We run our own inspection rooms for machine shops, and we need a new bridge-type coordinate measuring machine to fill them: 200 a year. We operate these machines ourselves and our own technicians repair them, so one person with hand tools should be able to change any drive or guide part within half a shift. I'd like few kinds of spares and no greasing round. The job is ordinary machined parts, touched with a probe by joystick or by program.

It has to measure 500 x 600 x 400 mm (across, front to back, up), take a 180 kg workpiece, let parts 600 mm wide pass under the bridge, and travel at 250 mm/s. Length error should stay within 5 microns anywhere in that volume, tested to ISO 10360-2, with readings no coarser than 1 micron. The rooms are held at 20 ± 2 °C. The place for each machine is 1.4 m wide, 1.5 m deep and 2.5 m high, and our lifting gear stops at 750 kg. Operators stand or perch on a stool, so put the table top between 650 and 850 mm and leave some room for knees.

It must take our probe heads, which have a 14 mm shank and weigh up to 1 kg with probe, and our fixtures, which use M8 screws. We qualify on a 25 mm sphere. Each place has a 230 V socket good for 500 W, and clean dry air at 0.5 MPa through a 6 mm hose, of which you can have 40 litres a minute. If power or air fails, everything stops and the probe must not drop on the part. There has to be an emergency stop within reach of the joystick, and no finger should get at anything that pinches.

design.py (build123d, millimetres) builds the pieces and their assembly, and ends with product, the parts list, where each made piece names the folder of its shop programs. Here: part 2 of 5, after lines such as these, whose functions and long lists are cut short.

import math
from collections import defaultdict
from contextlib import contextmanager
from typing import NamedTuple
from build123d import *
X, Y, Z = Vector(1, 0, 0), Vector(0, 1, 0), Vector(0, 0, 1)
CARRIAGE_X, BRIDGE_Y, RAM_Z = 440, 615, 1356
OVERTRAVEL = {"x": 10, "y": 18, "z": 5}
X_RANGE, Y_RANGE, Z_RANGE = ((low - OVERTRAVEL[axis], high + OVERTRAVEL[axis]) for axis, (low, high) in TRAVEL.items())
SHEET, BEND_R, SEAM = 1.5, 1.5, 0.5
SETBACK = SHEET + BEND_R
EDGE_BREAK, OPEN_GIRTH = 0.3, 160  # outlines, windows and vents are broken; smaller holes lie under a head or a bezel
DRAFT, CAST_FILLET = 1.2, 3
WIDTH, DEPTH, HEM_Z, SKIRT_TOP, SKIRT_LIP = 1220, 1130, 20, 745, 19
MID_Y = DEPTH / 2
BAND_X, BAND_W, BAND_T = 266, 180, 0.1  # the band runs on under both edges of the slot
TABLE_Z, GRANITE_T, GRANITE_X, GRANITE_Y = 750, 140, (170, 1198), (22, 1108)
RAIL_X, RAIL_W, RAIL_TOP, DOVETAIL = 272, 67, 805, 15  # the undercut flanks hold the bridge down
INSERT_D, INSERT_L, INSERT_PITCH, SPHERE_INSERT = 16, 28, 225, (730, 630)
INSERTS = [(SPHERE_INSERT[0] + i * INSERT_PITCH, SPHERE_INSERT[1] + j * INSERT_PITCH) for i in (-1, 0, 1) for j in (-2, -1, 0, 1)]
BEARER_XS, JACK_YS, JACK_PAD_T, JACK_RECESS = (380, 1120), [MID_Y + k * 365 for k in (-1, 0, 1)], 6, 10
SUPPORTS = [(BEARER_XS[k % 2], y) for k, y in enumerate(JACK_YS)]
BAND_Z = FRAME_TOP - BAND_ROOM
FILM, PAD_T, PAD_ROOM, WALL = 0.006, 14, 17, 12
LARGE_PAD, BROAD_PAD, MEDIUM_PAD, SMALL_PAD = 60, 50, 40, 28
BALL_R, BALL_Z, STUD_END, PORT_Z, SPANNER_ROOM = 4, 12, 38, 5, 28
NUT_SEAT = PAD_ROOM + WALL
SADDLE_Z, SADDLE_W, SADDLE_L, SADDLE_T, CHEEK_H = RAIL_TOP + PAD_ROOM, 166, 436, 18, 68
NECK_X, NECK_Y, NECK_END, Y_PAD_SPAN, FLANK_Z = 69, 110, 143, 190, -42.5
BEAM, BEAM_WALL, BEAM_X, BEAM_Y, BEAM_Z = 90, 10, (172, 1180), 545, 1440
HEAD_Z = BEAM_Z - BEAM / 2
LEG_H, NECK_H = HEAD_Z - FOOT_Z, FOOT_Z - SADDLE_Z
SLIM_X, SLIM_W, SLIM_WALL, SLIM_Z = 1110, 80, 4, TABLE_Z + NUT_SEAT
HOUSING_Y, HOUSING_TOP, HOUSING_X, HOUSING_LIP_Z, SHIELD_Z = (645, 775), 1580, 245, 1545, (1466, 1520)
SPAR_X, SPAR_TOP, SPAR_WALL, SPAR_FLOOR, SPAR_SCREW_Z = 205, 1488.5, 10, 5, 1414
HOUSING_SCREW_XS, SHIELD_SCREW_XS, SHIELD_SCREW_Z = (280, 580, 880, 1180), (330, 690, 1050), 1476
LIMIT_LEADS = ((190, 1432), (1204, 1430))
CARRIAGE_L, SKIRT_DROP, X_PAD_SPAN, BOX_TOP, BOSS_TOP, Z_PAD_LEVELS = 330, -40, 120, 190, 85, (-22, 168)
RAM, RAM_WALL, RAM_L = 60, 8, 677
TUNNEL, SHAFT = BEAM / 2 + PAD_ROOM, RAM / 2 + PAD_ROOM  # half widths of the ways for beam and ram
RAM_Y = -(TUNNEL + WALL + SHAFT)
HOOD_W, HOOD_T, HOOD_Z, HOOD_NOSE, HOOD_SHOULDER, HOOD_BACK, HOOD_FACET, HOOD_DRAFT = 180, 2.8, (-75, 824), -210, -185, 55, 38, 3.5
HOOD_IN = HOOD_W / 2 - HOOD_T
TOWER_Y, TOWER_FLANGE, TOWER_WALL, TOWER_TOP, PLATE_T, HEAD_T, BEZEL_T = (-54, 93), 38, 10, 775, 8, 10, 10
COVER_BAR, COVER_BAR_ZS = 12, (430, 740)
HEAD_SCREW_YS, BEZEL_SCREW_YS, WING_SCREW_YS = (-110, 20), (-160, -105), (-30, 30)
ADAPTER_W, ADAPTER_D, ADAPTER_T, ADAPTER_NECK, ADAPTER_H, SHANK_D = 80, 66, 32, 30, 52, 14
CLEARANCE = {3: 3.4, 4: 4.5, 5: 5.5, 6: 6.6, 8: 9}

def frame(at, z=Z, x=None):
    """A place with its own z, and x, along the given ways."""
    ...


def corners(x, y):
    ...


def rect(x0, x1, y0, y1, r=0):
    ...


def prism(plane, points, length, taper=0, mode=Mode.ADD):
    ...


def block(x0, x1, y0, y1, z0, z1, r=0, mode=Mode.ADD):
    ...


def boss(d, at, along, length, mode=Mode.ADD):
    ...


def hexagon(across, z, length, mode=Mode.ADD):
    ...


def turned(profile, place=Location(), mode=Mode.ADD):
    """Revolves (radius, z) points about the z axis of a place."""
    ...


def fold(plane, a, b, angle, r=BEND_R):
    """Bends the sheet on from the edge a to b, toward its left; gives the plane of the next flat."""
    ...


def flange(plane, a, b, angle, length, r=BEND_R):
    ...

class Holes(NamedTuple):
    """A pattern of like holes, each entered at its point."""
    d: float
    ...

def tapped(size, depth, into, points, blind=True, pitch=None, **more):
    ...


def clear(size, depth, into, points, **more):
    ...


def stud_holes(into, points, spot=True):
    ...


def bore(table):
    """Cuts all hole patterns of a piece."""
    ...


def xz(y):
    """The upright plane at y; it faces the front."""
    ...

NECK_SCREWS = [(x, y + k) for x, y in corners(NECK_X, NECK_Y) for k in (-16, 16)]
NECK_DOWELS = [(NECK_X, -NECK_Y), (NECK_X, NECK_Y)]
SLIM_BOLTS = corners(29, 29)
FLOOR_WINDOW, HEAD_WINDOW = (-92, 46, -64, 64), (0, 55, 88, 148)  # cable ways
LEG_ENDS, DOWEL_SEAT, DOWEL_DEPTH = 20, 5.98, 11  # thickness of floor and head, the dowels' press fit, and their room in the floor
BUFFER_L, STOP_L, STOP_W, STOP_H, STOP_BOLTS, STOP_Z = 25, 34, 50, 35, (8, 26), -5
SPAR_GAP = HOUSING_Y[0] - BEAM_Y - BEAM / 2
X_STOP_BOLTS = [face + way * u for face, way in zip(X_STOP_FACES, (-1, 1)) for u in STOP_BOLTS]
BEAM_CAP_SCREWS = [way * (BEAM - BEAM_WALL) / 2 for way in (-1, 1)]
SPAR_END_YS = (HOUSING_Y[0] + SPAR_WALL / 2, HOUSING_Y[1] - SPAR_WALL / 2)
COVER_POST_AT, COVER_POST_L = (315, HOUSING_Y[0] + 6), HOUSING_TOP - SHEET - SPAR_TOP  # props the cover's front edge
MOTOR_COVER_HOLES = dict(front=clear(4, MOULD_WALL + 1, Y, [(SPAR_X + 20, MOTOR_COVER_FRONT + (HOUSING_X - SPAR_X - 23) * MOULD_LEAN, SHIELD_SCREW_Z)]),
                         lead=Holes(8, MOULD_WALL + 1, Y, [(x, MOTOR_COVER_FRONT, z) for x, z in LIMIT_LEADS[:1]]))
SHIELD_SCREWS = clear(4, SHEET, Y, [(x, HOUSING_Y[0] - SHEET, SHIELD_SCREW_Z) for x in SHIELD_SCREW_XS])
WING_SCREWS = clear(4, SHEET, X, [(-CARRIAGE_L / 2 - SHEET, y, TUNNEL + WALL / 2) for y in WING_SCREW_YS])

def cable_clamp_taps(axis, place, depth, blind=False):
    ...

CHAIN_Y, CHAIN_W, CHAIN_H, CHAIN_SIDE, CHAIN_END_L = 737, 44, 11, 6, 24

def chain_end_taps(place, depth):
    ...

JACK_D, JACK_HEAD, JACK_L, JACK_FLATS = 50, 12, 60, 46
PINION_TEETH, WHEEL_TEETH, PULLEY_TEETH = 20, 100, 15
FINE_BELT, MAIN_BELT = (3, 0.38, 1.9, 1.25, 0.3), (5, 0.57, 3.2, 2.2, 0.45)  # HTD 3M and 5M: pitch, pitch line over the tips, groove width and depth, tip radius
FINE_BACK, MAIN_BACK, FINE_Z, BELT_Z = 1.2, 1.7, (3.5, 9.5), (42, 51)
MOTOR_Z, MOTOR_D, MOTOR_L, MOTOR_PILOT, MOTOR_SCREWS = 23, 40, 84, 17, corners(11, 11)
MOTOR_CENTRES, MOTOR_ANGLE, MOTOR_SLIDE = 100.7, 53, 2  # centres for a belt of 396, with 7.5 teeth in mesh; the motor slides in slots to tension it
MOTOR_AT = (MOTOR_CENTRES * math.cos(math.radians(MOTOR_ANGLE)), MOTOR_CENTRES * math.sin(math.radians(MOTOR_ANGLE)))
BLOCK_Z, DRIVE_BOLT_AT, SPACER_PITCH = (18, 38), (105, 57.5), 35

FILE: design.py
DRIVE_BOLTS = [(DRIVE_BOLT_AT[0], DRIVE_BOLT_AT[1] + way * SPACER_PITCH / 2) for way in (-1, 1)]
IDLER_BOLTS, IDLER_BLOCK_T, IDLER_Z, IDLER_SLOT = [(-28, 50), (8, 50)], 14, (40, 53), 8
SHAFT_BEARING, IDLER_BEARING = (10, 15.1, 15.7, 26, 8), (8, 10.6, 11, 16, 5)  # bore, inner ring, outer ring's bore, outside, width
RING_FIT, JOURNAL_FIT, SLIP_FIT = 0.01, 0.008, 0.02  # the ring that turns is pressed, N7 in a seat or k5 on a journal; the ring that stands slips on
WHEEL_SET_Z, PINION_SET_Z, SHAFT_FLAT, MOTOR_FLAT = 13.5, 14.5, 4, 2.5
FINE_TEETH_Z, MAIN_TEETH_Z = (3, 10), (41, 52)


def tip_radius(teeth, belt):
    return teeth * belt[0] / (2 * math.pi) - belt[1]


PINION_R, WHEEL_R, PULLEY_R = tip_radius(PINION_TEETH, FINE_BELT), tip_radius(WHEEL_TEETH, FINE_BELT), tip_radius(PULLEY_TEETH, MAIN_BELT)
BELT_BACK_R, BELT_MID = PULLEY_R + MAIN_BACK, sum(BELT_Z) / 2

# Where each drive sits, and the distance to its idler
ARM_SPACER = 28
Y_ARM_Z = SADDLE_Z - ARM_SPACER - PLATE_T
X_ARM_Y = HOUSING_Y[0] + SPAR_WALL + BELT_MID - BEAM_Y
Z_BELT_Y, STRAP_BAR_T = -9, 4
Y_DRIVE, Y_CENTRES = frame((GRANITE_X[0], 90, Y_ARM_Z - BELT_BACK_R), -X, Y), 910
X_DRIVE, X_CENTRES = frame((180, HOUSING_Y[0] + SPAR_WALL, BEAM_Z + BOSS_TOP - BELT_BACK_R), Y, X), 880
Z_DRIVE, Z_CENTRES = frame((BELT_MID, Z_BELT_Y + BELT_BACK_R, 165), -X, Z), 565


def drive_taps(drive, centres, depth, blind):
    spots = DRIVE_BOLTS + [(centres + x, y) for x, y in IDLER_BOLTS]
    return tapped(6, depth, -drive.z_axis.direction, [tuple((drive * Pos(x, y)).position) for x, y in spots], blind)


def groove_side(teeth, belt):
    """One side of the groove on the x axis: where it leaves the land, where the tip's rounding meets the root's arc, and the root."""
    tip, (width, depth, rounding) = tip_radius(teeth, belt), belt[2:]
    root, reach, between = Vector(tip - depth + width / 2, 0), tip - rounding, width / 2 + rounding
    shoulder = Vector(reach, 0).rotate(Axis.Z, math.degrees(math.acos((reach ** 2 + root.X ** 2 - between ** 2) / (2 * reach * root.X))))
    return [(p.X, p.Y) for p in (shoulder * (tip / reach), root + (shoulder - root) * (width / 2 / between), root - X * width / 2)]


def belt_grooves(teeth, belt, z0, z1):
    (land_x, land_y), (flank_x, flank_y), root = groove_side(teeth, belt)
    with BuildSketch() as groove:
        with BuildLine():
            arc = ThreePointArc((flank_x, -flank_y), root, (flank_x, flank_y))
            TangentArc(arc @ 1, (land_x, land_y), tangent=arc % 1)
            TangentArc(arc @ 0, (land_x, -land_y), tangent=-(arc % 0))
            Polyline((land_x, land_y), (land_x + 1, land_y), (land_x + 1, -land_y), (land_x, -land_y))
        make_face()
    with BuildSketch(Plane.XY.offset(z0)) as grooves, PolarLocations(0, teeth):
        add(groove.sketch)
    extrude(grooves.sketch, z1 - z0, dir=Z, mode=Mode.SUBTRACT)


def wrap(circles):
    """The face that a band encloses round circles (x, y, radius), taken anticlockwise."""
    pairs = list(zip(circles, circles[1:] + circles[:1]))
    angles = [math.atan2(b[1] - a[1], b[0] - a[0]) - math.acos((a[2] - b[2]) / math.dist(a[:2], b[:2])) for a, b in pairs]
    on = lambda circle, angle: (circle[0] + circle[2] * math.cos(angle), circle[1] + circle[2] * math.sin(angle))
    with BuildSketch() as sketch:
        with BuildLine():
            for (a, b), leave, arrive in zip(pairs, angles, angles[-1:] + angles):
                ThreePointArc(on(a, arrive), on(a, arrive + (leave - arrive) % math.tau / 2), on(a, leave))
                Line(on(a, leave), on(b, leave))
        make_face()
    return sketch.sketch


DRIVE_BLOCK_T = BLOCK_Z[1] - BLOCK_Z[0]
DRIVE_BLOCK_HOLES = dict(bolts=clear(6, DRIVE_BLOCK_T, -Z, [(x, y, BLOCK_Z[1]) for x, y in DRIVE_BOLTS], seat=(11, 7.5)))
MOTOR_BOLTS = clear(3, MOTOR_Z - BLOCK_Z[0], Z, [(MOTOR_AT[0] + x, MOTOR_AT[1] + y, BLOCK_Z[0]) for x, y in MOTOR_SCREWS])
MOTOR_SLOTS = [(MOTOR_AT, MOTOR_D + 1, MOTOR_Z), (MOTOR_AT, MOTOR_PILOT, BLOCK_Z[0])] + [(p[:2], CLEARANCE[3], BLOCK_Z[0]) for p in MOTOR_BOLTS.points]  # place, width, floor


def make_drive_block():
    outside, width = SHAFT_BEARING[3:]
    low, high, r = *BLOCK_Z, (outside + SLIP_FIT) / 2
    with BuildPart() as piece:
        extrude(Pos(0, 0, low) * wrap([(0, 0, 20), (*DRIVE_BOLTS[0], 11), (*DRIVE_BOLTS[1], 11), (*MOTOR_AT, 25)]), DRIVE_BLOCK_T)
        turned([(0, low), (r + 0.3, low), (r, low + 0.3), (r, low + width), (r - 2, low + width), (r - 2, high - width), (r, high - width),
                (r, high - 0.3), (r + 0.3, high), (0, high)], mode=Mode.SUBTRACT)
        for at, slot, floor in MOTOR_SLOTS:
            with BuildSketch(Plane.XY.offset(floor)), Locations(at):
                SlotCenterToCenter(MOTOR_SLIDE, slot, rotation=MOTOR_ANGLE)
            extrude(amount=DRIVE_BLOCK_T, mode=Mode.SUBTRACT)
        bore(DRIVE_BLOCK_HOLES)
    return piece.part


RING_SPACER = (SHAFT_BEARING[0] + 0.1, 13, DRIVE_BLOCK_T - 2 * SHAFT_BEARING[4])  # bore, outside, length


def make_ring_spacer():
    """Stands between the drive shaft's inner rings, so that no pressing force passes the balls."""
    return ring(*RING_SPACER)


def spacer_bolts(height):
    return clear(6, height, -Z, [(0, way * SPACER_PITCH / 2, height) for way in (-1, 1)])


def spacer(height):
    with BuildPart() as piece:
        block(-8, 8, -27, 27, 0, height)
        bore(dict(bolts=spacer_bolts(height)))
    return piece.part


def make_spacer():
    return spacer(BLOCK_Z[0])


def make_arm_spacer():
    return spacer(ARM_SPACER)


def make_motor():
    with BuildPart() as piece:
        r, pilot = MOTOR_D / 2, MOTOR_PILOT / 2 - 0.02
        turned([(3.02, -2), (pilot, -2), (pilot, 0), (r, 0), (r, 66), (r - 2, 66), (r - 2, MOTOR_L, 2), (0, MOTOR_L), (0, 60), (11.5, 60), (11.5, 10), (3.02, 10)])
        bore(dict(screws=Holes(3, 6, Z, [(x, y, 0) for x, y in MOTOR_SCREWS])))
    return piece.part


def make_motor_shaft():
    with BuildPart() as piece:
        turned([(0, -18), (2.5, -18), (2.99, -17.5), (2.99, 10.1), (11, 10.1), (11, 59.9), (0, 59.9)])
        block(MOTOR_FLAT, 4, -4, 4, -18, -3, mode=Mode.SUBTRACT)
    return piece.part


PINION_HUB, PINION_FLANGE = (8, 17.5), (PINION_R + 2, FINE_TEETH_Z[1] + 1.5)  # radius, top
PINION_HOLES = dict(shaft=Holes(6, PINION_HUB[1] - FINE_TEETH_Z[0], -Z, [(0, 0, PINION_HUB[1])], reamed=True, sink=6.6), set=tapped(3, 6, -X, [(PINION_HUB[0], 0, PINION_SET_Z)], blind=False))
PINION_BLANK = [(0, FINE_TEETH_Z[0]), (PINION_R, FINE_TEETH_Z[0]), (PINION_R, FINE_TEETH_Z[1]), (PINION_FLANGE[0], FINE_TEETH_Z[1]), PINION_FLANGE,
                (PINION_HUB[0], PINION_FLANGE[1]), PINION_HUB, (0, PINION_HUB[1])]


def make_pinion():
    with BuildPart() as piece:
        turned(PINION_BLANK)
        belt_grooves(PINION_TEETH, FINE_BELT, *FINE_TEETH_Z)
        bore(PINION_HOLES)
    return piece.part


WHEEL_HUB_R, WHEEL_FLANGE_R, WHEEL_FACE = 12, 49, 1.5
WHEEL_HOLES = dict(shaft=Holes(10, BLOCK_Z[0] - WHEEL_FACE, -Z, [(0, 0, BLOCK_Z[0])], reamed=True, sink=10.6), set=tapped(4, 9, -X, [(WHEEL_HUB_R, 0, WHEEL_SET_Z)], blind=False),
                   web=clear(6, FINE_TEETH_Z[1] - WHEEL_FACE, -Z, [(x, y, FINE_TEETH_Z[1]) for x, y in corners(16, 16)]))
WHEEL_BLANK = [(0, WHEEL_FACE), (WHEEL_FLANGE_R, WHEEL_FACE), (WHEEL_FLANGE_R, FINE_TEETH_Z[0]), (WHEEL_R, FINE_TEETH_Z[0]), (WHEEL_R, FINE_TEETH_Z[1]), (WHEEL_HUB_R, FINE_TEETH_Z[1]),
               (WHEEL_HUB_R, BLOCK_Z[0] - 1), (7, BLOCK_Z[0] - 1), (7, BLOCK_Z[0]), (0, BLOCK_Z[0])]


def make_wheel():
    """Its flange and the pinion's keep the belt on, one from each side."""
    with BuildPart() as piece:
        turned(WHEEL_BLANK)
        belt_grooves(WHEEL_TEETH, FINE_BELT, *FINE_TEETH_Z)
        bore(WHEEL_HOLES)
    return piece.part


DRIVE_SHAFT_BLANK = [(0, 2), (4.5, 2), (4.99, 2.5), (4.99, BLOCK_Z[0] - 0.5), (5 + JOURNAL_FIT / 2, BLOCK_Z[0]), (5 + JOURNAL_FIT / 2, BLOCK_Z[1]), (7, BLOCK_Z[1]), (7, BLOCK_Z[1] + 1), (13, BLOCK_Z[1] + 1),
                     (13, MAIN_TEETH_Z[0]), (PULLEY_R, MAIN_TEETH_Z[0]), (PULLEY_R, MAIN_TEETH_Z[1]), (0, MAIN_TEETH_Z[1])]
SHAFT_FLAT_TOP = BLOCK_Z[0] - 1.5


def make_drive_shaft():
    with BuildPart() as piece:
        turned(DRIVE_SHAFT_BLANK)
        belt_grooves(PULLEY_TEETH, MAIN_BELT, *MAIN_TEETH_Z)
        block(SHAFT_FLAT, 6, -6, 6, 0, SHAFT_FLAT_TOP, mode=Mode.SUBTRACT)
    return piece.part


def ring(bore_d, outside, width, bore_edge=0, outer_edge=0):
    with BuildPart() as piece:
        turned([(bore_d / 2, 0, bore_edge), (outside / 2, 0, outer_edge), (outside / 2, width, outer_edge), (bore_d / 2, width, bore_edge)])
    return piece.part


def make_inner_ring(bearing):
    return ring(*bearing[:2], bearing[4], bore_edge=0.3)


def make_outer_ring(bearing):
    return ring(*bearing[2:], outer_edge=0.3)


def belt_loop(wheels, back, z0, z1):
    """A belt's back, without its teeth"""
    with BuildPart() as piece:
        extrude(Pos(0, 0, z0) * wrap([(x, y, r + back) for x, y, r in wheels]), z1 - z0)
        extrude(Pos(0, 0, z0) * wrap(wheels), z1 - z0, mode=Mode.SUBTRACT)
    return piece.part


def make_reduction_belt():
    return belt_loop([(0, 0, WHEEL_R), (*MOTOR_AT, PINION_R)], FINE_BACK, *FINE_Z)


def make_axis_belt(centres):
    return belt_loop([(0, 0, PULLEY_R), (centres, 0, PULLEY_R)], MAIN_BACK, *BELT_Z)


IDLER_BLOCK_END = 28
IDLER_BLOCK_HOLES = dict(stud=Holes(10, IDLER_BLOCK_T, -Z, [(0, 0, IDLER_BLOCK_T)], reamed=True, sink=10.8),
                         jack=tapped(5, 15, -X, [(IDLER_BLOCK_END, IDLER_BOLTS[1][1], IDLER_BLOCK_T / 2)], blind=False))


def make_idler_block():
    """Its jack screw bears on one of the bolts and draws the belt tight."""
    with BuildPart() as piece:
        prism(Plane.XY, [(IDLER_BLOCK_END, -12, 4), (IDLER_BLOCK_END, 62, 4), (-42, 62, 4), (-42, 36, 4), (-12, -12, 4)], IDLER_BLOCK_T)
        with BuildSketch(), Locations(*IDLER_BOLTS):
            SlotCenterToCenter(IDLER_SLOT, CLEARANCE[6])
        extrude(amount=IDLER_BLOCK_T, mode=Mode.SUBTRACT)
        bore(IDLER_BLOCK_HOLES)
    return piece.part


CLIP_Z = IDLER_Z[1] + 0.1
CLIP_GROOVE = (3, CLIP_Z, CLIP_Z + 0.75)  # DIN 6799 6: radius, from, to
IDLER_STUD_BLANK = [(0, 0.5), (4.6, 0.5), (5.02, 1.5), (5.02, IDLER_BLOCK_T), (7.5, IDLER_BLOCK_T), (7.5, IDLER_Z[0] - 1), (5.2, IDLER_Z[0] - 1), (5.2, IDLER_Z[0]),
                    (4 - SLIP_FIT / 2, IDLER_Z[0]), (4 - SLIP_FIT / 2, IDLER_Z[1] + 2.5), (3.5, IDLER_Z[1] + 3), (0, IDLER_Z[1] + 3)]


def make_idler_stud():
    with BuildPart() as piece:
        turned(IDLER_STUD_BLANK)
        turned(rect(CLIP_GROOVE[0], 5, *CLIP_GROOVE[1:]), mode=Mode.SUBTRACT)
    return piece.part


IDLER_R, IDLER_FLANGE = 14, 1.5
IDLER_SEAT_R = (IDLER_BEARING[3] - RING_FIT) / 2
IDLER_SEAT = [(IDLER_SEAT_R + 0.3, 0), (IDLER_SEAT_R, 0.3), (IDLER_SEAT_R, IDLER_BEARING[4]), (7, IDLER_BEARING[4])]  # radius, depth


def make_idler():
    """Toothed like the drive pulley, with its flange on the other side of the belt."""
    low, high = IDLER_Z
    with BuildPart() as piece:
        turned([(PULLEY_R, low), *[(r, low + d) for r, d in IDLER_SEAT], *[(r, high - d) for r, d in reversed(IDLER_SEAT)],
                (IDLER_R, high), (IDLER_R, high - IDLER_FLANGE), (PULLEY_R, high - IDLER_FLANGE)])
        belt_grooves(PULLEY_TEETH, MAIN_BELT, low, high - IDLER_FLANGE)
    return piece.part


def make_clip():
    with BuildPart() as piece:
        turned(rect(3, 6, 0, 0.7))
        block(0, 7, -2.6, 2.6, 0, 1, mode=Mode.SUBTRACT)
    return piece.part


CLAMP_SCREWS, CLAMP_T, CLAMP_CHANNEL = corners(9, 10.5), 8, 13
BELT_CLAMP_HOLES = dict(screws=tapped(4, CLAMP_T, -Z, [(x, y, 0) for x, y in CLAMP_SCREWS], blind=False))


def make_belt_clamp():
    """Holds six teeth of the belt against the slide's arm."""
    with BuildPart() as piece:
        block(-16, 16, -15, 15, -CLAMP_T, 0, 2)
        block(-17, 17, -CLAMP_CHANNEL / 2, CLAMP_CHANNEL / 2, -MAIN_BACK, 0, mode=Mode.SUBTRACT)
        with BuildSketch(), GridLocations(MAIN_BELT[0], 1, 6, 1):
            SlotOverall(CLAMP_CHANNEL - 0.5, MAIN_BELT[2], rotation=90)
        extrude(amount=-MAIN_BACK - MAIN_BELT[3], mode=Mode.SUBTRACT)
        bore(BELT_CLAMP_HOLES)
    return piece.part


# ---------------------------------------------------------------- air bearings, scales and stops

PAD_FLAT, PAD_RING = 0.8, 0.8  # the port's flat, and the ring groove's share of the diameter
PAD_GROOVE = 0.12  # the depth of the V grooves as cut; the hard coat grows into them and leaves 0.06
ORIFICE, JEWEL, JEWEL_Z = 0.12, 2, 0.15  # the bore; diameter and length of its carrier; how far that lies under the face
SOCKET_D, SOCKET_POINT = 8.5, 118
SOCKET_TIP_Z = BALL_Z - BALL_R / math.sin(math.radians(SOCKET_POINT / 2))
SOCKET_Z = SOCKET_TIP_Z + SOCKET_D / 2 / math.tan(math.radians(SOCKET_POINT / 2))
SOCKET_GROOVE = (4.85, 11.6, 13)  # for an O-ring 8 x 1, which keeps the pad on its ball: radius, from, to


def pad_blank(d):
    return [(0, 0), (d / 2, 0), (d / 2, 11), (d / 2 - 3, PAD_T), (0, PAD_T)]


def pad_holes(d):
    port = [(d / 2 - PAD_FLAT, 0, PORT_Z)]
    return dict(gallery=Holes(2.5, d / 2 + 1, -X, port, blind=True), port=tapped(5, 4.5, -X, port),
                jewel=Holes(1, PORT_Z - 1, Z, [(0, 0, 0)], seat=(JEWEL + 0.05, JEWEL_Z + JEWEL)))


def air_pad(d):
    """Air passes from the port along the gallery, through the orifice in the middle, and by a cross of grooves into a ring groove."""
    r = PAD_RING * d / 2
    vee = lambda at: [(at - 2 * PAD_GROOVE, -PAD_GROOVE), (at + 2 * PAD_GROOVE, -PAD_GROOVE), (at, PAD_GROOVE)]
    with BuildPart() as piece:
        turned(pad_blank(d))
        turned([(0, PAD_T), (SOCKET_D / 2, PAD_T), (SOCKET_D / 2, SOCKET_Z), (0, SOCKET_TIP_Z)], mode=Mode.SUBTRACT)
        turned(rect(0, *SOCKET_GROOVE), mode=Mode.SUBTRACT)
        block(d / 2 - PAD_FLAT, d, -d, d, 0, PAD_T, mode=Mode.SUBTRACT)
        bore(pad_holes(d))
        turned(vee(r), Rot(0, 0, 45), Mode.SUBTRACT)
        for plane in (Plane.XZ, Plane.YZ):
            prism(plane.offset(-r), vee(0), 2 * r, mode=Mode.SUBTRACT)
    return piece.part


def make_large_pad():
    return air_pad(LARGE_PAD)


def make_broad_pad():
    return air_pad(BROAD_PAD)


def make_medium_pad():
    return air_pad(MEDIUM_PAD)


def make_small_pad():
    return air_pad(SMALL_PAD)


def make_orifice():
    with BuildPart() as piece:
        turned([(ORIFICE / 2, 0), (JEWEL / 2, 0), (JEWEL / 2, JEWEL), (0.5, JEWEL), (0.5, 0.3), (ORIFICE / 2, 0.3)])
    return piece.part


def make_o_ring(inside, cord):
    with BuildPart() as piece:
        Torus((inside + cord) / 2, cord / 2)
    return piece.part


STUD_THREAD_Z, STUD_SLOT = PAD_ROOM, (1.6, 2)  # where the thread starts; width and depth of the slot
DISC, DISCS, STACK_FREE, STACK_SET = (3.2, 8), 6, 4.2, 3.7  # bore and outside of a disc spring; the stack presses with 210 N as set
PLUNGER_TOP, PLUNGER_STEM, PLUNGER_END = 16, 2.97, 28
PRELOAD_SCREW_Z = PLUNGER_TOP + STACK_SET
PRELOAD_SCREW_HOLES = dict(stem=Holes(3, 10, Z, [(0, 0, PRELOAD_SCREW_Z)], blind=True, reamed=True))


def ball_end(top):
    boss(2 * BALL_R, (0, 0, BALL_Z), Z, top - BALL_Z)
    with Locations((0, 0, BALL_Z)):
        Sphere(BALL_R, arc_size2=0, align=(Align.CENTER, Align.CENTER, Align.MAX))


def slotted_screw(z):
    turned([(0, z), (BALL_R, z), (5, z + 1), (5, STUD_END - 0.8), (4.2, STUD_END), (0, STUD_END)])
    block(-6, 6, -STUD_SLOT[0] / 2, STUD_SLOT[0] / 2, STUD_END - STUD_SLOT[1], STUD_END, mode=Mode.SUBTRACT)


def make_ball_stud():
    """Carries a pad that guides; the slide is squared by these studs."""
    with BuildPart() as piece:
        ball_end(STUD_THREAD_Z - 1)
        slotted_screw(STUD_THREAD_Z - 1)
    return piece.part


def make_ball_plunger():
    """Carries a counter pad; the disc springs on its stem keep the load, and so both films, the same along the guide."""
    with BuildPart() as piece:
        ball_end(PLUNGER_TOP)
        boss(PLUNGER_STEM, (0, 0, PLUNGER_TOP), Z, PLUNGER_END - PLUNGER_TOP)
        chamfer(piece.edges().sort_by(Axis.Z)[-1], 0.3)
    return piece.part


def make_preload_screw():
    """Turned in half a turn past first touch, then locked."""
    with BuildPart() as piece:
        slotted_screw(PRELOAD_SCREW_Z)
        bore(PRELOAD_SCREW_HOLES)
    return piece.part


def make_disc_springs():
    """The stack as one ring of its height as set"""
    return ring(*DISC, STACK_SET)


BARB_L = 9


def make_barb():
    with BuildPart() as piece:
        turned([(0, -3.5), (2.5, -3.5), (2.5, 0), (1.4, 3), (1.4, 6), (1.7, 6), (1.2, BARB_L), (0, BARB_L)])
        hexagon(7, 0, 3)
        boss(1.8, (0, 0, -4), Z, 14, Mode.SUBTRACT)
    return piece.part


MANIFOLD_L, MANIFOLD_T, MANIFOLD_PITCH = 60, 13, 8
OUTLETS = [(k - 2.5) * MANIFOLD_PITCH for k in range(6)]
MANIFOLD_SCREWS, MANIFOLD_PORTS = [(-15, 17), (15, -17)], [(-10, -10), (10, 10)]


def make_manifold():
    """Six push-in outlets at each end; its two trunk ports lie in the mounting face."""
    outlets = {way: Holes(4, 8, X * -way, [(way * MANIFOLD_L / 2, y, -7) for y in OUTLETS]) for way in (-1, 1)}
    with BuildPart() as piece:
        block(-MANIFOLD_L / 2, MANIFOLD_L / 2, -24, 24, -MANIFOLD_T, 0)
        bore({**outlets, "screws": Holes(4, 10, -Z, [(x, y, 0) for x, y in MANIFOLD_SCREWS]), "trunks": Holes(6, 10, -Z, [(x, y, 0) for x, y in MANIFOLD_PORTS])})
    return piece.part


def make_port_plug():
    with BuildPart() as piece:
        turned([(0, -8), (2, -8), (2, 0), (3, 0), (3, 6), (0, 6)])
    return piece.part


PRESSURE_SWITCH = (12, 14, 34)  # its body: diameter, from, to


def make_pressure_switch():
    d, low, high = PRESSURE_SWITCH
    with BuildPart() as piece:
        turned([(0, -10), (3, -10), (3, low), (d / 2, low), (d / 2, high, 1), (0, high)])
    return piece.part


def wall_holes(place, spots, d, seat=0):
    """Holes through a casting's wall, to a unit that sits at this place on its inner face."""
    return Holes(d, WALL + 0.5, -place.z_axis.direction, [tuple((place * Pos(x, y, WALL)).position) for x, y in spots], seat=(seat, 0) if seat else ())


SCALE_W, SCALE_T, SCALE_SPARE, READ_HEAD_L, READ_HEAD_SCREWS = 10, 2, 50, 36, [(-12, 0), (12, 0)]


def make_scale(travel):
    half = (travel[1] - travel[0] + SCALE_SPARE) / 2
    with BuildPart() as piece:
        block(-half, half, -SCALE_W / 2, SCALE_W / 2, 0, SCALE_T)
    return piece.part


def make_read_head():
    with BuildPart() as piece:
        block(-READ_HEAD_L / 2, READ_HEAD_L / 2, -7, 7, SCALE_T + 1 - PAD_ROOM, 0, 1)
        bore(dict(screws=Holes(3, 7, -Z, [(x, y, 0) for x, y in READ_HEAD_SCREWS])))
    return piece.part


THERMOMETER = (16, 8, 3)


def make_thermometer():
    with BuildPart() as piece:
        Box(*THERMOMETER, align=(Align.CENTER, Align.CENTER, Align.MIN))
    return piece.part


def make_buffer():
    with BuildPart() as piece:
        turned([(0, -8), (2, -8), (2, 0), (7.5, 0), (7, BUFFER_L), (0, BUFFER_L)])
    return piece.part


SWITCH_L, SWITCH_LAG = 32, 0.5  # it trips so far past the measuring travel
SWITCH_RANGES = {"x": 25, "y": 37, "z": 25}  # each switch stands back by more than its slide squeezes the buffer
SWITCH_TAILS = {axis: BUFFER_L + over - SWITCH_LAG - SWITCH_RANGES[axis] - SWITCH_L for axis, over in OVERTRAVEL.items()}


def make_limit_switch():
    with BuildPart() as piece:
        boss(8, (0, 0, 0), Z, SWITCH_L)
    return piece.part


STOP_REACH, STOP_SPREAD = TUNNEL + WALL / 2 - BEAM / 2, 14
STOP_BLOCK_HOLES = dict(
    bolts=clear(6, STOP_H, -Z, [(-u, 0, STOP_H) for u in STOP_BOLTS]),
    buffer=tapped(4, 9, -X, [(0, STOP_SPREAD, STOP_REACH)]),
    switch=tapped(8, 16, -X, [(0, -STOP_SPREAD, STOP_REACH)], blind=False, pitch=1),
    lead=Holes(9, STOP_L - 15, X, [(-STOP_L, -STOP_SPREAD, STOP_REACH)], blind=True))


def make_stop_block():
    with BuildPart() as piece:
        block(-STOP_L, 0, -STOP_W / 2, STOP_W / 2, 0, STOP_H)
        bore(STOP_BLOCK_HOLES)
    return piece.part


# ---------------------------------------------------------------- Y axis

RAIL_STOP_BOLTS, RAIL_STOP_Z = [(way * SPACER_PITCH / 2, RAIL_TOP - 20) for way in (-1, 1)], SADDLE_Z + 5
RAIL_STOP_FOOT = RAIL_STOP_BOLTS[0][1] - 12
RAIL_STOP_HOLES = dict(
    bolts=clear(6, PLATE_T, Y, [(x, -PLATE_T, z) for x, z in RAIL_STOP_BOLTS]),
    buffer=tapped(4, PLATE_T, -Y, [(STOP_SPREAD, 0, RAIL_STOP_Z)], blind=False),
    switch=tapped(8, PLATE_T, -Y, [(-STOP_SPREAD, 0, RAIL_STOP_Z)], blind=False, pitch=1))


def make_rail_stop():
    with BuildPart() as piece:
        prism(xz(0), rect(-RAIL_W / 2, RAIL_W / 2, RAIL_STOP_FOOT, RAIL_STOP_Z + 8, 4), PLATE_T)
        bore(RAIL_STOP_HOLES)
    return piece.part


ROLLER_D, ROLLER_L, ROLLER_REACH, BAND_BAR = 26, BAND_W + 4, 10, (6, 16)
ROLLER_Z, ROLLER_SEAT_Y = BAND_Z - ROLLER_D / 2, GRANITE_Y[0] - BLOCK_Z[0] - PLATE_T
BAND_ENDS = [(MID_Y + way * (MID_Y - ROLLER_SEAT_Y + ROLLER_REACH), BRIDGE_Y + way * NECK_END) for way in (-1, 1)]  # at the roller, at the saddle
ROLLER_SCREWS = {way: clear(4, SHEET, X * -way, [(way * (ROLLER_L / 2 + SHEET), -ROLLER_REACH, ROLLER_Z)]) for way in (-1, 1)}
BAND_BAR_SCREWS = clear(4, BAND_BAR[0], Y, [(way * NECK_X, -BAND_BAR[0], 0) for way in (-1, 1)])
BAND_BAR_Z = BAND_Z - BAND_BAR[1] / 2 - SADDLE_Z


def make_roller_bracket():
    """Lies under the rail stop's bolts; it has holes for either end of the rail."""
    half, low, top = ROLLER_L / 2 - BEND_R, RAIL_STOP_FOOT, RAIL_STOP_Z - 12
    height, reach = ROLLER_Z + 8 - low, ROLLER_REACH + 9 - SETBACK
    with BuildPart() as piece:
        prism(xz(0), rect(-half, half, low, top), SHEET)
        prism(fold(xz(0), (-half, low), (-half, top), 90), [(0, 0), (height, 0, 3), (height, reach, 3), (0, reach, 3)], SHEET)
        prism(fold(xz(0), (half, top), (half, low), 90), [(top - low - height, 0, 3), (top - low, 0), (top - low, reach, 3), (top - low - height, reach, 3)], SHEET)
        bore({**ROLLER_SCREWS, "bolts": clear(6, SHEET, -Y, [(x + way * (RAIL_X - BAND_X), 0, z) for x, z in RAIL_STOP_BOLTS for way in (-1, 1)])})
    return piece.part


ROLLER_TAPS = {way: tapped(4, 8, X * -way, [(way * ROLLER_L / 2, 0, 0)]) for way in (-1, 1)}


def make_band_roller():
    """Axle, sprung tube and the band's inner turns, as one"""
    with BuildPart() as piece:
        boss(ROLLER_D, (-BAND_W / 2, 0, 0), X, BAND_W)
        boss(10, (-ROLLER_L / 2, 0, 0), X, ROLLER_L)
        bore(ROLLER_TAPS)
    return piece.part


def make_dust_band(ends):
    """The outer turn on one roller and what is drawn off it; it closes the slot from there to the leg."""
    with BuildPart() as piece:
        block(-BAND_W / 2, BAND_W / 2, -BAND_T / 2, BAND_T / 2, 0, abs(ends[1] - ends[0]))
        turned(rect(ROLLER_D / 2, ROLLER_D / 2 + BAND_T, -BAND_W / 2, BAND_W / 2), frame((0, (ROLLER_D + BAND_T) / 2, 0), X))
    return piece.part


def make_band_bar():
    """The free end of a dust band is bonded to it, and so goes along with the saddle."""
    middle, (thick, high) = BAND_X - RAIL_X, BAND_BAR
    with BuildPart() as piece:
        block(middle - BAND_W / 2, middle + BAND_W / 2, -thick, 0, -high / 2, high / 2)
        bore(dict(screws=BAND_BAR_SCREWS))
    return piece.part


GRANITE_THREADS = dict(
    drive=drive_taps(Y_DRIVE, Y_CENTRES, 14, True),
    front=tapped(6, 14, Y, [(RAIL_X + x, GRANITE_Y[0], z) for x, z in RAIL_STOP_BOLTS]),
    rear=tapped(6, 14, -Y, [(RAIL_X + x, GRANITE_Y[1], z) for x, z in RAIL_STOP_BOLTS]))


def rail_side(z):
    """Half the rail's width at that height."""
    return RAIL_W / 2 - (RAIL_TOP - z) * math.tan(math.radians(DOVETAIL))


def make_granite():
    """The table, with the Y rail cut from the same block. Its M6 threads are bonded steel inserts, drawn as tapped stone"""
    side = [(rail_side(z), z) for z in (TABLE_Z - 5, RAIL_TOP)]
    with BuildPart() as piece:
        block(*GRANITE_X, *GRANITE_Y, TABLE_Z - GRANITE_T, TABLE_Z)
        chamfer(piece.edges().group_by(Axis.Z)[-1], 2)
        prism(xz(GRANITE_Y[1]), [(RAIL_X + x, z) for x, z in side] + [(RAIL_X - x, z) for x, z in reversed(side)], GRANITE_Y[1] - GRANITE_Y[0])
        bore({**GRANITE_THREADS, "inserts": Holes(INSERT_D + 0.2, INSERT_L + 0.5, -Z, [(x, y, TABLE_Z) for x, y in INSERTS]),
              "jacks": Holes(JACK_D + 2, JACK_RECESS, Z, [(x, y, TABLE_Z - GRANITE_T) for x, y in SUPPORTS])})
    return piece.part


TABLE_INSERT_HOLES = dict(clamp=tapped(8, 20, -Z, [(0, 0, 0)], sink=9))  # M8 x 1.25 for workholding
INSERT_GROOVES = [(INSERT_D / 2 - 1, z, z + 3) for z in (-20, -11)]  # keys for the adhesive: radius, from, to


def make_table_insert():
    with BuildPart() as piece:
        boss(INSERT_D, (0, 0, 0), -Z, INSERT_L)
        for r, z0, z1 in INSERT_GROOVES:
            turned(rect(r, INSERT_D, z0, z1), mode=Mode.SUBTRACT)
        bore(TABLE_INSERT_HOLES)
    return piece.part


CHEEK_X, ARM_BOLT_X, BRACKET_Y, BRACKET, BRACKET_T = 59, -74, 62, 30, 3
BRACKET_Z = TABLE_Z + PAD_ROOM - SADDLE_Z
BRACKET_REACH = 19  # from its corner to both pairs of holes
BRACKET_SEAT = (BRACKET_Y - 24, BRACKET_Y + 24, -CHEEK_H - 10, BRACKET_Z + BRACKET + 3, 6)
Y_MANIFOLD = frame((0, 0, 0), Z, Y)
FLANK_SEAT = NUT_SEAT + 4
BAR_SEAT_Z = BAND_BAR_Z - BAND_BAR[1] / 2 - 1


def flank_studs(way):
    """Square to one flank of the dovetail."""
    out = (X * way).rotate(Axis.Y, way * DOVETAIL)
    return stud_holes(-out, [tuple(Vector(way * rail_side(SADDLE_Z + FLANK_Z), y, FLANK_Z) + out * FLANK_SEAT) for y in (-Y_PAD_SPAN, Y_PAD_SPAN)])


SADDLE_HOLES = dict(
    lift=stud_holes(-Z, [(0, way * Y_PAD_SPAN, WALL) for way in (-1, 1)]),
    left=flank_studs(-1),
    right=flank_studs(1),
    leg=clear(6, NECK_H, Z, [(x, y, 0) for x, y in NECK_SCREWS], seat=(11, 0.5)),
    dowels=Holes(DOWEL_SEAT, 10, -Z, [(x, y, NECK_H) for x, y in NECK_DOWELS], blind=True, reamed=True),
    arm=tapped(6, SADDLE_T, Z, [(ARM_BOLT_X, way * SPACER_PITCH / 2, 0) for way in (-1, 1)], blind=False),
    bracket=tapped(3, 7, X, [(-CHEEK_X, BRACKET_Y + y, BRACKET_Z + BRACKET_REACH) for y, _ in READ_HEAD_SCREWS]),
    **{end: tapped(4, 8, Y * -way, [(x, way * NECK_END, BAND_BAR_Z) for x, *_ in BAND_BAR_SCREWS.points]) for end, way in (("front_band", -1), ("rear_band", 1))},
    outrigger=Holes(12, SADDLE_T, -Z, [(-OUTLETS[4], MANIFOLD_L / 2 + 14, SADDLE_T)]),
    manifold=wall_holes(Y_MANIFOLD, MANIFOLD_SCREWS, CLEARANCE[4], 11),
    trunks=wall_holes(Y_MANIFOLD, MANIFOLD_PORTS, 10, 16))


def root_edges(part, z):
    """Where bosses and cheeks stand on the flat face at this height."""
    face = part.faces().filter_by(Plane.XY).filter_by(lambda f: abs(f.center().Z - z) < 0.01).sort_by(SortBy.AREA)[-1]
    return [edge for wire in face.inner_wires() for edge in wire.edges()]


def drafted(z, sizes, up, down=0):
    """A runner or core print, with draft both ways from that height."""
    with BuildPart() as piece:
        for length in filter(None, (up, -down)):
            prism(Plane.XY.offset(z), rect(*sizes), length, 2 * DRAFT)
    return piece.part


def gate_pad(runner, face):
    """What stays of a runner when it is milled off at that face."""
    add(split(drafted(*runner), face, Keep.BOTTOM, Mode.PRIVATE))


SADDLE_GATE_X = SADDLE_W / 2 + 1
SADDLE_RUNNER = (0, (SADDLE_GATE_X - 4, SADDLE_GATE_X + 60, -16, 16), 12)


def saddle_casting(stock=0):
    with BuildPart() as casting:
        prism(Plane.XY, rect(-SADDLE_W / 2, SADDLE_W / 2, -SADDLE_L / 2, SADDLE_L / 2, 10), SADDLE_T, DRAFT)
        for x, y in corners(NECK_X, NECK_Y):
            ends = sorted(math.copysign(end, y) for end in (NECK_Y - 28, NECK_END + 2))
            prism(Plane.XY.offset(SADDLE_T), rect(x - 9, x + 9, *ends, 6), NECK_H - SADDLE_T + stock, DRAFT)
        for way in (-1, 1):
            prism(Plane.XY, rect(way * (CHEEK_X - WALL), way * (CHEEK_X + 3), 4 - SADDLE_L / 2, SADDLE_L / 2 - 4, 4), -CHEEK_H, DRAFT)
        fillet(root_edges(casting.part, 0) + root_edges(casting.part, SADDLE_T), CAST_FILLET)
    return casting.part

def make_saddle():
    """Straddles the rail; four necks rise through the slot and carry the wide leg and the ends of the dust bands."""
    with BuildPart() as piece:
        add(saddle_casting())
        gate_pad(SADDLE_RUNNER, Plane.YZ.offset(SADDLE_GATE_X))
        prism(Plane.YZ.offset(-CHEEK_X), rect(*BRACKET_SEAT), -5, mode=Mode.SUBTRACT)
        for way in (-1, 1):
            block(-SADDLE_W / 2, SADDLE_W / 2, way * NECK_END, way * SADDLE_L / 2, BAR_SEAT_Z, NECK_H, mode=Mode.SUBTRACT)
        bore(SADDLE_HOLES)
    return piece.part


Y_BELT_X, ARM_END = GRANITE_X[0] - BELT_MID - RAIL_X, -190
ARM_ANCHOR = frame((ARM_END, 0, PLATE_T / 2), -X, Y)
Y_ARM_HOLES = dict(
    saddle=clear(6, PLATE_T, Z, [(ARM_BOLT_X, way * SPACER_PITCH / 2, 0) for way in (-1, 1)]),
    clamp=clear(4, PLATE_T, -Z, [(Y_BELT_X + y, x, PLATE_T) for x, y in CLAMP_SCREWS]),
    cables=cable_clamp_taps("Y", ARM_ANCHOR, 8, True))


def make_bridge_arm():
    """Takes the Y belt's pull; the cable loop is clamped to its end."""
    with BuildPart() as piece:
        half = [(ARM_BOLT_X + 8, 27, 2), (Y_BELT_X - 10, 27, 8), (ARM_END + 16, 48, 4), (ARM_END, 48, 2)]
        prism(Plane.XY, half + [(x, -y, r) for x, y, r in reversed(half)], PLATE_T)
        bore(Y_ARM_HOLES)
    return piece.part


HEAD_BRACKET_HOLES = dict(saddle=clear(3, BRACKET_T, -X, [(BRACKET_T, y, BRACKET_REACH) for y, _ in READ_HEAD_SCREWS]),
                          head=clear(3, BRACKET_T, -Z, [(BRACKET_REACH, y, BRACKET_T) for y, _ in READ_HEAD_SCREWS]))


def make_head_bracket():
    with BuildPart() as piece:
        prism(xz(READ_HEAD_L / 2), [(0, 0), (BRACKET, 0), (BRACKET, BRACKET_T), (BRACKET_T, BRACKET_T), (BRACKET_T, BRACKET), (0, BRACKET)], READ_HEAD_L)
        bore(HEAD_BRACKET_HOLES)
    return piece.part


LEG_FOOT_HOLES = dict(stud=stud_holes(-Z, [(0, 0, WALL)], spot=False), screws=clear(6, WALL, Z, [(x, y, 0) for x, y in SLIM_BOLTS], seat=(11, 6.5)))


def make_leg_foot():
    """Closes the slender leg; the pad's hose passes the notch at the back."""
    with BuildPart() as piece:
        block(-SLIM_W / 2, SLIM_W / 2, -BEAM / 2, BEAM / 2, 0, WALL, 8)
        block(-7, 7, 18, BEAM, 0, WALL, 6, Mode.SUBTRACT)
        bore(LEG_FOOT_HOLES)
    return piece.part


# ---------------------------------------------------------------- X axis

BEAM_CAP_HOLES = dict(screws=clear(4, SHEET, -Z, [(x, 0, SHEET) for x in BEAM_CAP_SCREWS]))


def make_beam_cap():
    with BuildPart() as piece:
        block(-BEAM / 2, BEAM / 2, -BEAM / 2, BEAM / 2, 0, SHEET, 1.5)
        bore(BEAM_CAP_HOLES)
    return piece.part


LINK_TOP, LINK_FLANGE = SHIELD_Z[0] - 3, 16
SPAR_LINK_HOLES = dict(
    beam=clear(4, SHEET, -X, [(BEAM_X[1] + SHEET, BEAM_Y + y, BEAM_Z) for y in BEAM_CAP_SCREWS]),
    spar=clear(4, SHEET, Y, [(BEAM_X[1] + 12, HOUSING_Y[0] - SHEET, z) for z in (HEAD_Z + 13, LINK_TOP - 10)]),
    lead=Holes(10, SHEET, X, [(BEAM_X[1], 613, 1421)]))


def make_spar_link():
    """Caps the beam's right end and carries the spar there; it gives along the beam, so the warm spar grows without bending the guide."""
    end, front, rear, spar = Plane.YZ.offset(BEAM_X[1]), BEAM_Y - BEAM / 2, BEAM_Y + BEAM / 2, HOUSING_Y[0] - SETBACK
    with BuildPart() as piece:
        prism(end, [(front, HEAD_Z, 1.5), (spar, HEAD_Z), (spar, LINK_TOP), (rear, LINK_TOP, 4), (rear, HEAD_Z + BEAM, 1.5), (front, HEAD_Z + BEAM, 1.5)], SHEET)
        flange(end, (spar, LINK_TOP), (spar, HEAD_Z), 90, LINK_FLANGE)
        bore(SPAR_LINK_HOLES)
    return piece.part


SPAR_SPACER_BOLTS = clear(6, SPAR_GAP - STOP_H, -Z, [(-u, 0, SPAR_GAP) for u in STOP_BOLTS])


def make_spar_spacer():
    """With the left stop block it is the spar's one rigid seat on the beam."""
    with BuildPart() as piece:
        block(-STOP_L, 0, -STOP_W / 2, STOP_W / 2, STOP_H, SPAR_GAP)
        bore(dict(bolts=SPAR_SPACER_BOLTS))
    return piece.part


PILLAR_H, BOARD_T = 8, 1.6
JUNCTION_SIZE, AMPLIFIER_SIZE, CONTROLLER_SIZE, JOYSTICK_SIZE = (110, 56), (110, 80), (200, 150), (72, 64)
CONTROLLER_POSTS, MAIN_FUSE_AT = [(-48, -12), (48, 20), (8, -68)], (-58, 56)
BRIDGE_JUNCTION, TOWER_JUNCTION = frame((460, 688, HEAD_Z + SPAR_FLOOR)), frame((BELT_MID, 53, 440), -X, Z)
X_ANCHOR, FIXED_CHAIN_END = frame((665, CHAIN_Y, HEAD_Z + SPAR_FLOOR), Z, Y), Pos(690, CHAIN_Y, HEAD_Z + SPAR_FLOOR)
SPAR_WINDOW = (RAIL_X + HEAD_WINDOW[0], RAIL_X + HEAD_WINDOW[1] + 10, BRIDGE_Y + HEAD_WINDOW[2], BRIDGE_Y + HEAD_WINDOW[3], 8)


def board_screws(size):
    return corners(size[0] / 2 - 5, size[1] / 2 - 5) + (CONTROLLER_POSTS if size == CONTROLLER_SIZE else [])


def board_taps(size, place, depth):
    return tapped(3, depth, -place.z_axis.direction, [tuple((place * Pos(x, y)).position) for x, y in board_screws(size)], blind=False)


SPAR_SECTION = [(HOUSING_Y[0], HEAD_Z), (HOUSING_Y[1], HEAD_Z), (HOUSING_Y[1], SPAR_SCREW_Z + 10), (HOUSING_Y[1] - SPAR_WALL, SPAR_SCREW_Z + 10),
                (HOUSING_Y[1] - SPAR_WALL, HEAD_Z + SPAR_FLOOR, 1), (HOUSING_Y[0] + SPAR_WALL, HEAD_Z + SPAR_FLOOR, 1), (HOUSING_Y[0] + SPAR_WALL, SPAR_TOP), (HOUSING_Y[0], SPAR_TOP)]
SPAR_HOLES = dict(
    beam=clear(6, SPAR_WALL, -Y, [(x, HOUSING_Y[0] + SPAR_WALL, BEAM_Z + STOP_Z) for x in X_STOP_BOLTS[:2]], sink=13.6),
    link=tapped(4, SPAR_WALL, Y, [(x, HOUSING_Y[0], z) for x, _, z in SPAR_LINK_HOLES["spar"].points], blind=False),
    post=tapped(4, 8, -Z, [(*COVER_POST_AT, SPAR_TOP)]),
    chain=chain_end_taps(FIXED_CHAIN_END, SPAR_FLOOR),
    drive=drive_taps(X_DRIVE, X_CENTRES, SPAR_WALL, False),
    shield=tapped(4, SPAR_WALL, Y, [(x, HOUSING_Y[0], z) for x, _, z in MOTOR_COVER_HOLES["front"].points + SHIELD_SCREWS.points], blind=False),
    cover=tapped(4, SPAR_WALL, -Y, [(x, HOUSING_Y[1], SPAR_SCREW_Z) for x in HOUSING_SCREW_XS], blind=False),
    left=tapped(4, 10, X, [(SPAR_X, y, SPAR_SCREW_Z) for y in SPAR_END_YS]),
    right=tapped(4, 10, -X, [(WIDTH, y, SPAR_SCREW_Z) for y in SPAR_END_YS]),
    lead=Holes(6, SPAR_WALL, Y, [(x, HOUSING_Y[0], z) for x, z in LIMIT_LEADS[1:]], sink=7),
    junction=board_taps(JUNCTION_SIZE, BRIDGE_JUNCTION, SPAR_FLOOR),
    cables=cable_clamp_taps("X", X_ANCHOR, SPAR_FLOOR))


def make_spar():
    """Takes the X belt's tension off the beam; its floor is the cable trough."""
    with BuildPart() as piece:
        prism(Plane.YZ.offset(SPAR_X), SPAR_SECTION, WIDTH - SPAR_X)
        chamfer(piece.edges().group_by(Axis.X)[-1], EDGE_BREAK)  # the open end is deburred by hand at the saw
        prism(Plane.XY.offset(HEAD_Z), rect(*SPAR_WINDOW), SPAR_FLOOR, mode=Mode.SUBTRACT)
        bore(SPAR_HOLES)
    return piece.part


OUTER, BOX = TUNNEL + WALL, SHAFT + WALL  # half widths of the carriage's two tunnels, outside
KEEPER_W, KEEPER_SCREWS, TOWER_BOLTS = 80, corners(28, TUNNEL + WALL / 2), [(-72, -30), (-72, 42), (72, -30), (72, 42)]
X_MANIFOLD, Z_MANIFOLD = frame((0, 0, TUNNEL)), frame((-SHAFT, RAM_Y, sum(Z_PAD_LEVELS) / 2), -X, Z)
X_HEAD, Z_HEAD = frame((0, 33, -TUNNEL), -Z), frame((SHAFT, RAM_Y + 22, 128), X, Z)
Z_PAIR, Z_SIDE_Y = 15, RAM_Y - 6  # the side pads run ahead of the Z scale
X_LIFT_AT, X_PAD_ROW = (100, -23), 24  # lift pads forward, against the overhang of the ram
CARRIER_WINDOW, CARRIER_SEAT, CARRIER_SCREWS = (-24, 24, -9, 9, 5), (-38, 38, -13, 13, 6), [(-30, 0), (30, 0)]  # about the Z read head
CARRIAGE_HOLES = dict(
    x_lift=stud_holes(-Z, [(way * X_LIFT_AT[0], X_LIFT_AT[1], OUTER) for way in (-1, 1)]),
    x_front=stud_holes(Y, [(x, -OUTER, z) for x, z in corners(X_PAD_SPAN, X_PAD_ROW)]),
    x_rear=stud_holes(-Y, [(x, OUTER, z) for x, z in corners(X_PAD_SPAN, X_PAD_ROW)]),
    z_front=stud_holes(Y, [(way * Z_PAIR, RAM_Y - BOX, z) for z in Z_PAD_LEVELS for way in (-1, 1)]),
    z_left=stud_holes(X, [(-BOX, Z_SIDE_Y, z) for z in Z_PAD_LEVELS]),
    z_right=stud_holes(-X, [(BOX, Z_SIDE_Y, z) for z in Z_PAD_LEVELS]),
    z_rear_high=stud_holes(-Y, [(0, RAM_Y + BOX, Z_PAD_LEVELS[1])]),
    z_rear_low=stud_holes(Y, [(0, RAM_Y + SHAFT, Z_PAD_LEVELS[0])], spot=False),
    tap_way=Holes(11, WALL + 8, Y, [(0, RAM_Y - BOX - 7, Z_PAD_LEVELS[0])]),
    tower=tapped(6, 14, -Z, [(x, y, BOSS_TOP) for x, y in TOWER_BOLTS]),
    keeper=tapped(5, 12, Z, [(x, y, -TUNNEL) for x, y in KEEPER_SCREWS]),
    bezel=tapped(4, 10, Z, [(x, RAM_Y + y, -TUNNEL) for x, y in corners(BOX - 4, 28)]),
    left_wing=tapped(4, 9, X, [(-CARRIAGE_L / 2, y, z) for _, y, z in WING_SCREWS.points]),
    right_wing=tapped(4, 9, -X, [(CARRIAGE_L / 2, y, z) for _, y, z in WING_SCREWS.points]),
    x_manifold=wall_holes(X_MANIFOLD, MANIFOLD_SCREWS, CLEARANCE[4], 11), x_trunks=wall_holes(X_MANIFOLD, MANIFOLD_PORTS, 10, 11),
    z_manifold=wall_holes(Z_MANIFOLD, MANIFOLD_SCREWS, CLEARANCE[4], 11), z_trunks=wall_holes(Z_MANIFOLD, MANIFOLD_PORTS, 10, 16),
    z_head=tapped(3, WALL, -X, wall_holes(Z_HEAD, CARRIER_SCREWS, 3).points, blind=False))


CARRIAGE_GATE_Y = RAM_Y - BOX - 7
CARRIAGE_RUNNER = (SKIRT_DROP, (-18, 18, CARRIAGE_GATE_Y - 60, CARRIAGE_GATE_Y + 6), 24)


def carriage_casting(stock=0):
    """The outside as cast, parted at the lower edge of the skirts; stock lies on the faces that are milled."""
    parting, lean = Plane.XY.offset(SKIRT_DROP), math.tan(math.radians(DRAFT))
    roof, box = OUTER + 1 + (OUTER - SKIRT_DROP) * lean, BOX + 1 + (BOX_TOP - SKIRT_DROP) * lean
    ram_box = rect(-box, box, RAM_Y - box, RAM_Y + box, 12)
    with BuildPart() as casting:
        prism(parting, rect(-CARRIAGE_L / 2 - 5, CARRIAGE_L / 2 + 5, -roof, roof, 4), OUTER + 1 - SKIRT_DROP, DRAFT)
        prism(parting, ram_box, BOX_TOP + stock - SKIRT_DROP, DRAFT)
        fillet(casting.edges(Select.NEW).filter_by(lambda edge: edge.center().Z > 0), CAST_FILLET)
        prism(parting, ram_box, -TUNNEL - stock - SKIRT_DROP, DRAFT)
        prism(parting, rect(-KEEPER_W / 2, KEEPER_W / 2, -OUTER, roof, 4), -TUNNEL - stock - SKIRT_DROP, DRAFT)
        for x, y in TOWER_BOLTS:
            turned([(0, OUTER - 5), (14, OUTER - 5), (14, OUTER + 1), (11, OUTER + 4, 3), (10, BOSS_TOP), *[(9.8, BOSS_TOP + stock)] * bool(stock), (0, BOSS_TOP + stock)], Pos(x, y))
    return casting.part


def carriage_tunnels(past):
    """The ways for beam and ram; they run on past the casting."""
    with BuildPart() as beam_way:
        prism(Plane.YZ.offset(-CARRIAGE_L / 2 - past), rect(-TUNNEL, TUNNEL, -TUNNEL - past, TUNNEL, 5), CARRIAGE_L + 2 * past)
    with BuildPart() as ram_way:
        block(-SHAFT, SHAFT, RAM_Y - SHAFT, RAM_Y + SHAFT, -TUNNEL - past, BOX_TOP + past, 5)
    return [beam_way.part, ram_way.part]


def make_carriage():
    with BuildPart() as piece:
        add(carriage_casting())
        gate_pad(CARRIAGE_RUNNER, xz(CARRIAGE_GATE_Y))
        Box(CARRIAGE_L, 600, 600, mode=Mode.INTERSECT)
        add(carriage_tunnels(10), mode=Mode.SUBTRACT)
        prism(Plane(Z_HEAD), rect(*CARRIER_WINDOW), WALL, mode=Mode.SUBTRACT)
        prism(Plane(Z_HEAD).offset(WALL), rect(*CARRIER_SEAT), WALL, mode=Mode.SUBTRACT)
        bore(CARRIAGE_HOLES)
    return piece.part


CARRIER_TOP, CARRIER_NOSE = WALL + 5, (-READ_HEAD_L / 2, READ_HEAD_L / 2, -7, 7)
HEAD_CARRIER_HOLES = dict(head=clear(3, CARRIER_TOP, -Z, [(x, y, CARRIER_TOP) for x, y in READ_HEAD_SCREWS], seat=(6.5, 6)),
                          carriage=clear(3, CARRIER_TOP - WALL, -Z, [(x, y, CARRIER_TOP) for x, y in CARRIER_SCREWS]))


def make_head_carrier():
    """Holds the Z read head through a window in the carriage, from a milled seat, where it is lined up from outside."""
    with BuildPart() as piece:
        block(-35, 35, -12, 12, WALL, CARRIER_TOP, 5)
        block(*CARRIER_NOSE, 0, WALL)
        bore(HEAD_CARRIER_HOLES)
    return piece.part


KEEPER_HOLES = dict(stud=stud_holes(Z, [(0, 0, -OUTER)], spot=False), screws=clear(5, WALL, Z, [(x, y, -OUTER) for x, y in KEEPER_SCREWS]),
                    head=wall_holes(X_HEAD, READ_HEAD_SCREWS, CLEARANCE[3]))


def make_keeper():
    """Closes the carriage under the beam; carries a sprung pad and the X read head."""
    with BuildPart() as piece:
        block(-KEEPER_W / 2, KEEPER_W / 2, -OUTER, OUTER, -OUTER, -TUNNEL)
        bore(KEEPER_HOLES)
    return piece.part


BEZEL_HOLES = dict(carriage=clear(4, BEZEL_T, Z, [(x, y, z - BEZEL_T) for x, y, z in CARRIAGE_HOLES["bezel"].points]),
                   **{side: tapped(4, 9, X * -way, [(way * HOOD_IN, y, -TUNNEL - BEZEL_T / 2) for y in BEZEL_SCREW_YS]) for side, way in (("left", -1), ("right", 1))})


def make_bezel():
    """Floor of the ram cover."""
    mouth, back = ADAPTER_W / 2 + 3, -OUTER - 2
    half = [(45, HOOD_NOSE + 10), (HOOD_IN, HOOD_SHOULDER + 8, 4), (HOOD_IN, back, 2), (mouth, back, 2), (mouth, RAM_Y - ADAPTER_D / 2 - 3, 8)]
    with BuildPart() as piece:
        prism(Plane.XY.offset(-TUNNEL - BEZEL_T), half + [(-x, *rest) for x, *rest in reversed(half)], BEZEL_T)
        bore(BEZEL_HOLES)
    return piece.part


# ---------------------------------------------------------------- Z axis

TOWER_X, TOWER_Z, CAP_T, RAM_TOP = BELT_MID, BOSS_TOP + PLATE_T, 25, RAM_Z + RAM_L - BEAM_Z
TOWER_SCREWS = [(TOWER_X + 5, TOWER_Y[0] + 5), (TOWER_X + 30, TOWER_Y[0] + 5), (TOWER_X + 5, TOWER_Y[1] - 5), (TOWER_X + 30, TOWER_Y[1] - 5)]
COVER_BAR_XS = (TOWER_X + 5, TOWER_X + 19)
Z_STOP = frame((TOWER_X, TOWER_Y[0] + 5, RAM_TOP + CAP_T + Z_RANGE[1] + BUFFER_L), -X, -Z)
BRAKE_VALVE, VALVE_SIZE, VALVE_PORTS = frame((TOWER_X + 24, TOWER_Y[1], 330), Y, Z), (50, 24, 15), (-8, 8)
VALVE_SCREWS = clear(3, VALVE_SIZE[2], -Z, [(way * 18, 0, VALVE_SIZE[2]) for way in (-1, 1)])
TOWER_HOLES = dict(
    valve=tapped(3, TOWER_WALL, -Y, [tuple((BRAKE_VALVE * Pos(x, y)).position) for x, y, _ in VALVE_SCREWS.points], blind=False),
    foot=tapped(5, 14, Z, [(x, y, TOWER_Z) for x, y in TOWER_SCREWS]),
    head=tapped(5, 14, -Z, [(x, y, TOWER_TOP) for x, y in TOWER_SCREWS]),
    drive=drive_taps(Z_DRIVE, Z_CENTRES, TOWER_WALL, False),
    stop=tapped(6, 12, X, [tuple((Z_STOP * Pos(-u, 0)).position) for u in STOP_BOLTS]),
    bars=tapped(4, 12, -Y, [(x, TOWER_Y[1], z) for x in COVER_BAR_XS for z in COVER_BAR_ZS]),
    junction=board_taps(JUNCTION_SIZE, TOWER_JUNCTION, TOWER_WALL))


def make_tower():
    with BuildPart() as piece:
        block(TOWER_X, TOWER_X + TOWER_FLANGE, *TOWER_Y, TOWER_Z, TOWER_TOP)
        block(TOWER_X + TOWER_WALL, HOOD_W, TOWER_Y[0] + TOWER_WALL, TOWER_Y[1] - TOWER_WALL, TOWER_Z, TOWER_TOP, 1, Mode.SUBTRACT)
        bore(TOWER_HOLES)
    return piece.part


def make_brake_valve():
    length, width, height = VALVE_SIZE
    with BuildPart() as piece:
        block(-length / 2, length / 2, -width / 2, width / 2, 0, height, 2)
        bore(dict(screws=VALVE_SCREWS, ports=Holes(4, 8, Y, [(x, -width / 2, height / 2) for x in VALVE_PORTS])))
    return piece.part


TONGUE_X, TONGUE_ROOT, TONGUE_ANCHOR, MOVING_CHAIN_END = (-62, 18), 54, frame((-35, 84, TOWER_Z), Z, -X), Pos(30, CHAIN_Y - BEAM_Y, TOWER_Z)
TOWER_FOOT_HOLES = dict(
    cables=cable_clamp_taps("X", TONGUE_ANCHOR, PLATE_T),
    chain=chain_end_taps(MOVING_CHAIN_END, PLATE_T),
    carriage=clear(6, PLATE_T, -Z, [(x, y, TOWER_Z) for x, y in TOWER_BOLTS]),
    tower=clear(5, PLATE_T, Z, [(x, y, BOSS_TOP) for x, y in TOWER_SCREWS]),
    clamp=clear(4, PLATE_T, -Z, [(x, X_ARM_Y + y, TOWER_Z) for x, y in CLAMP_SCREWS]))
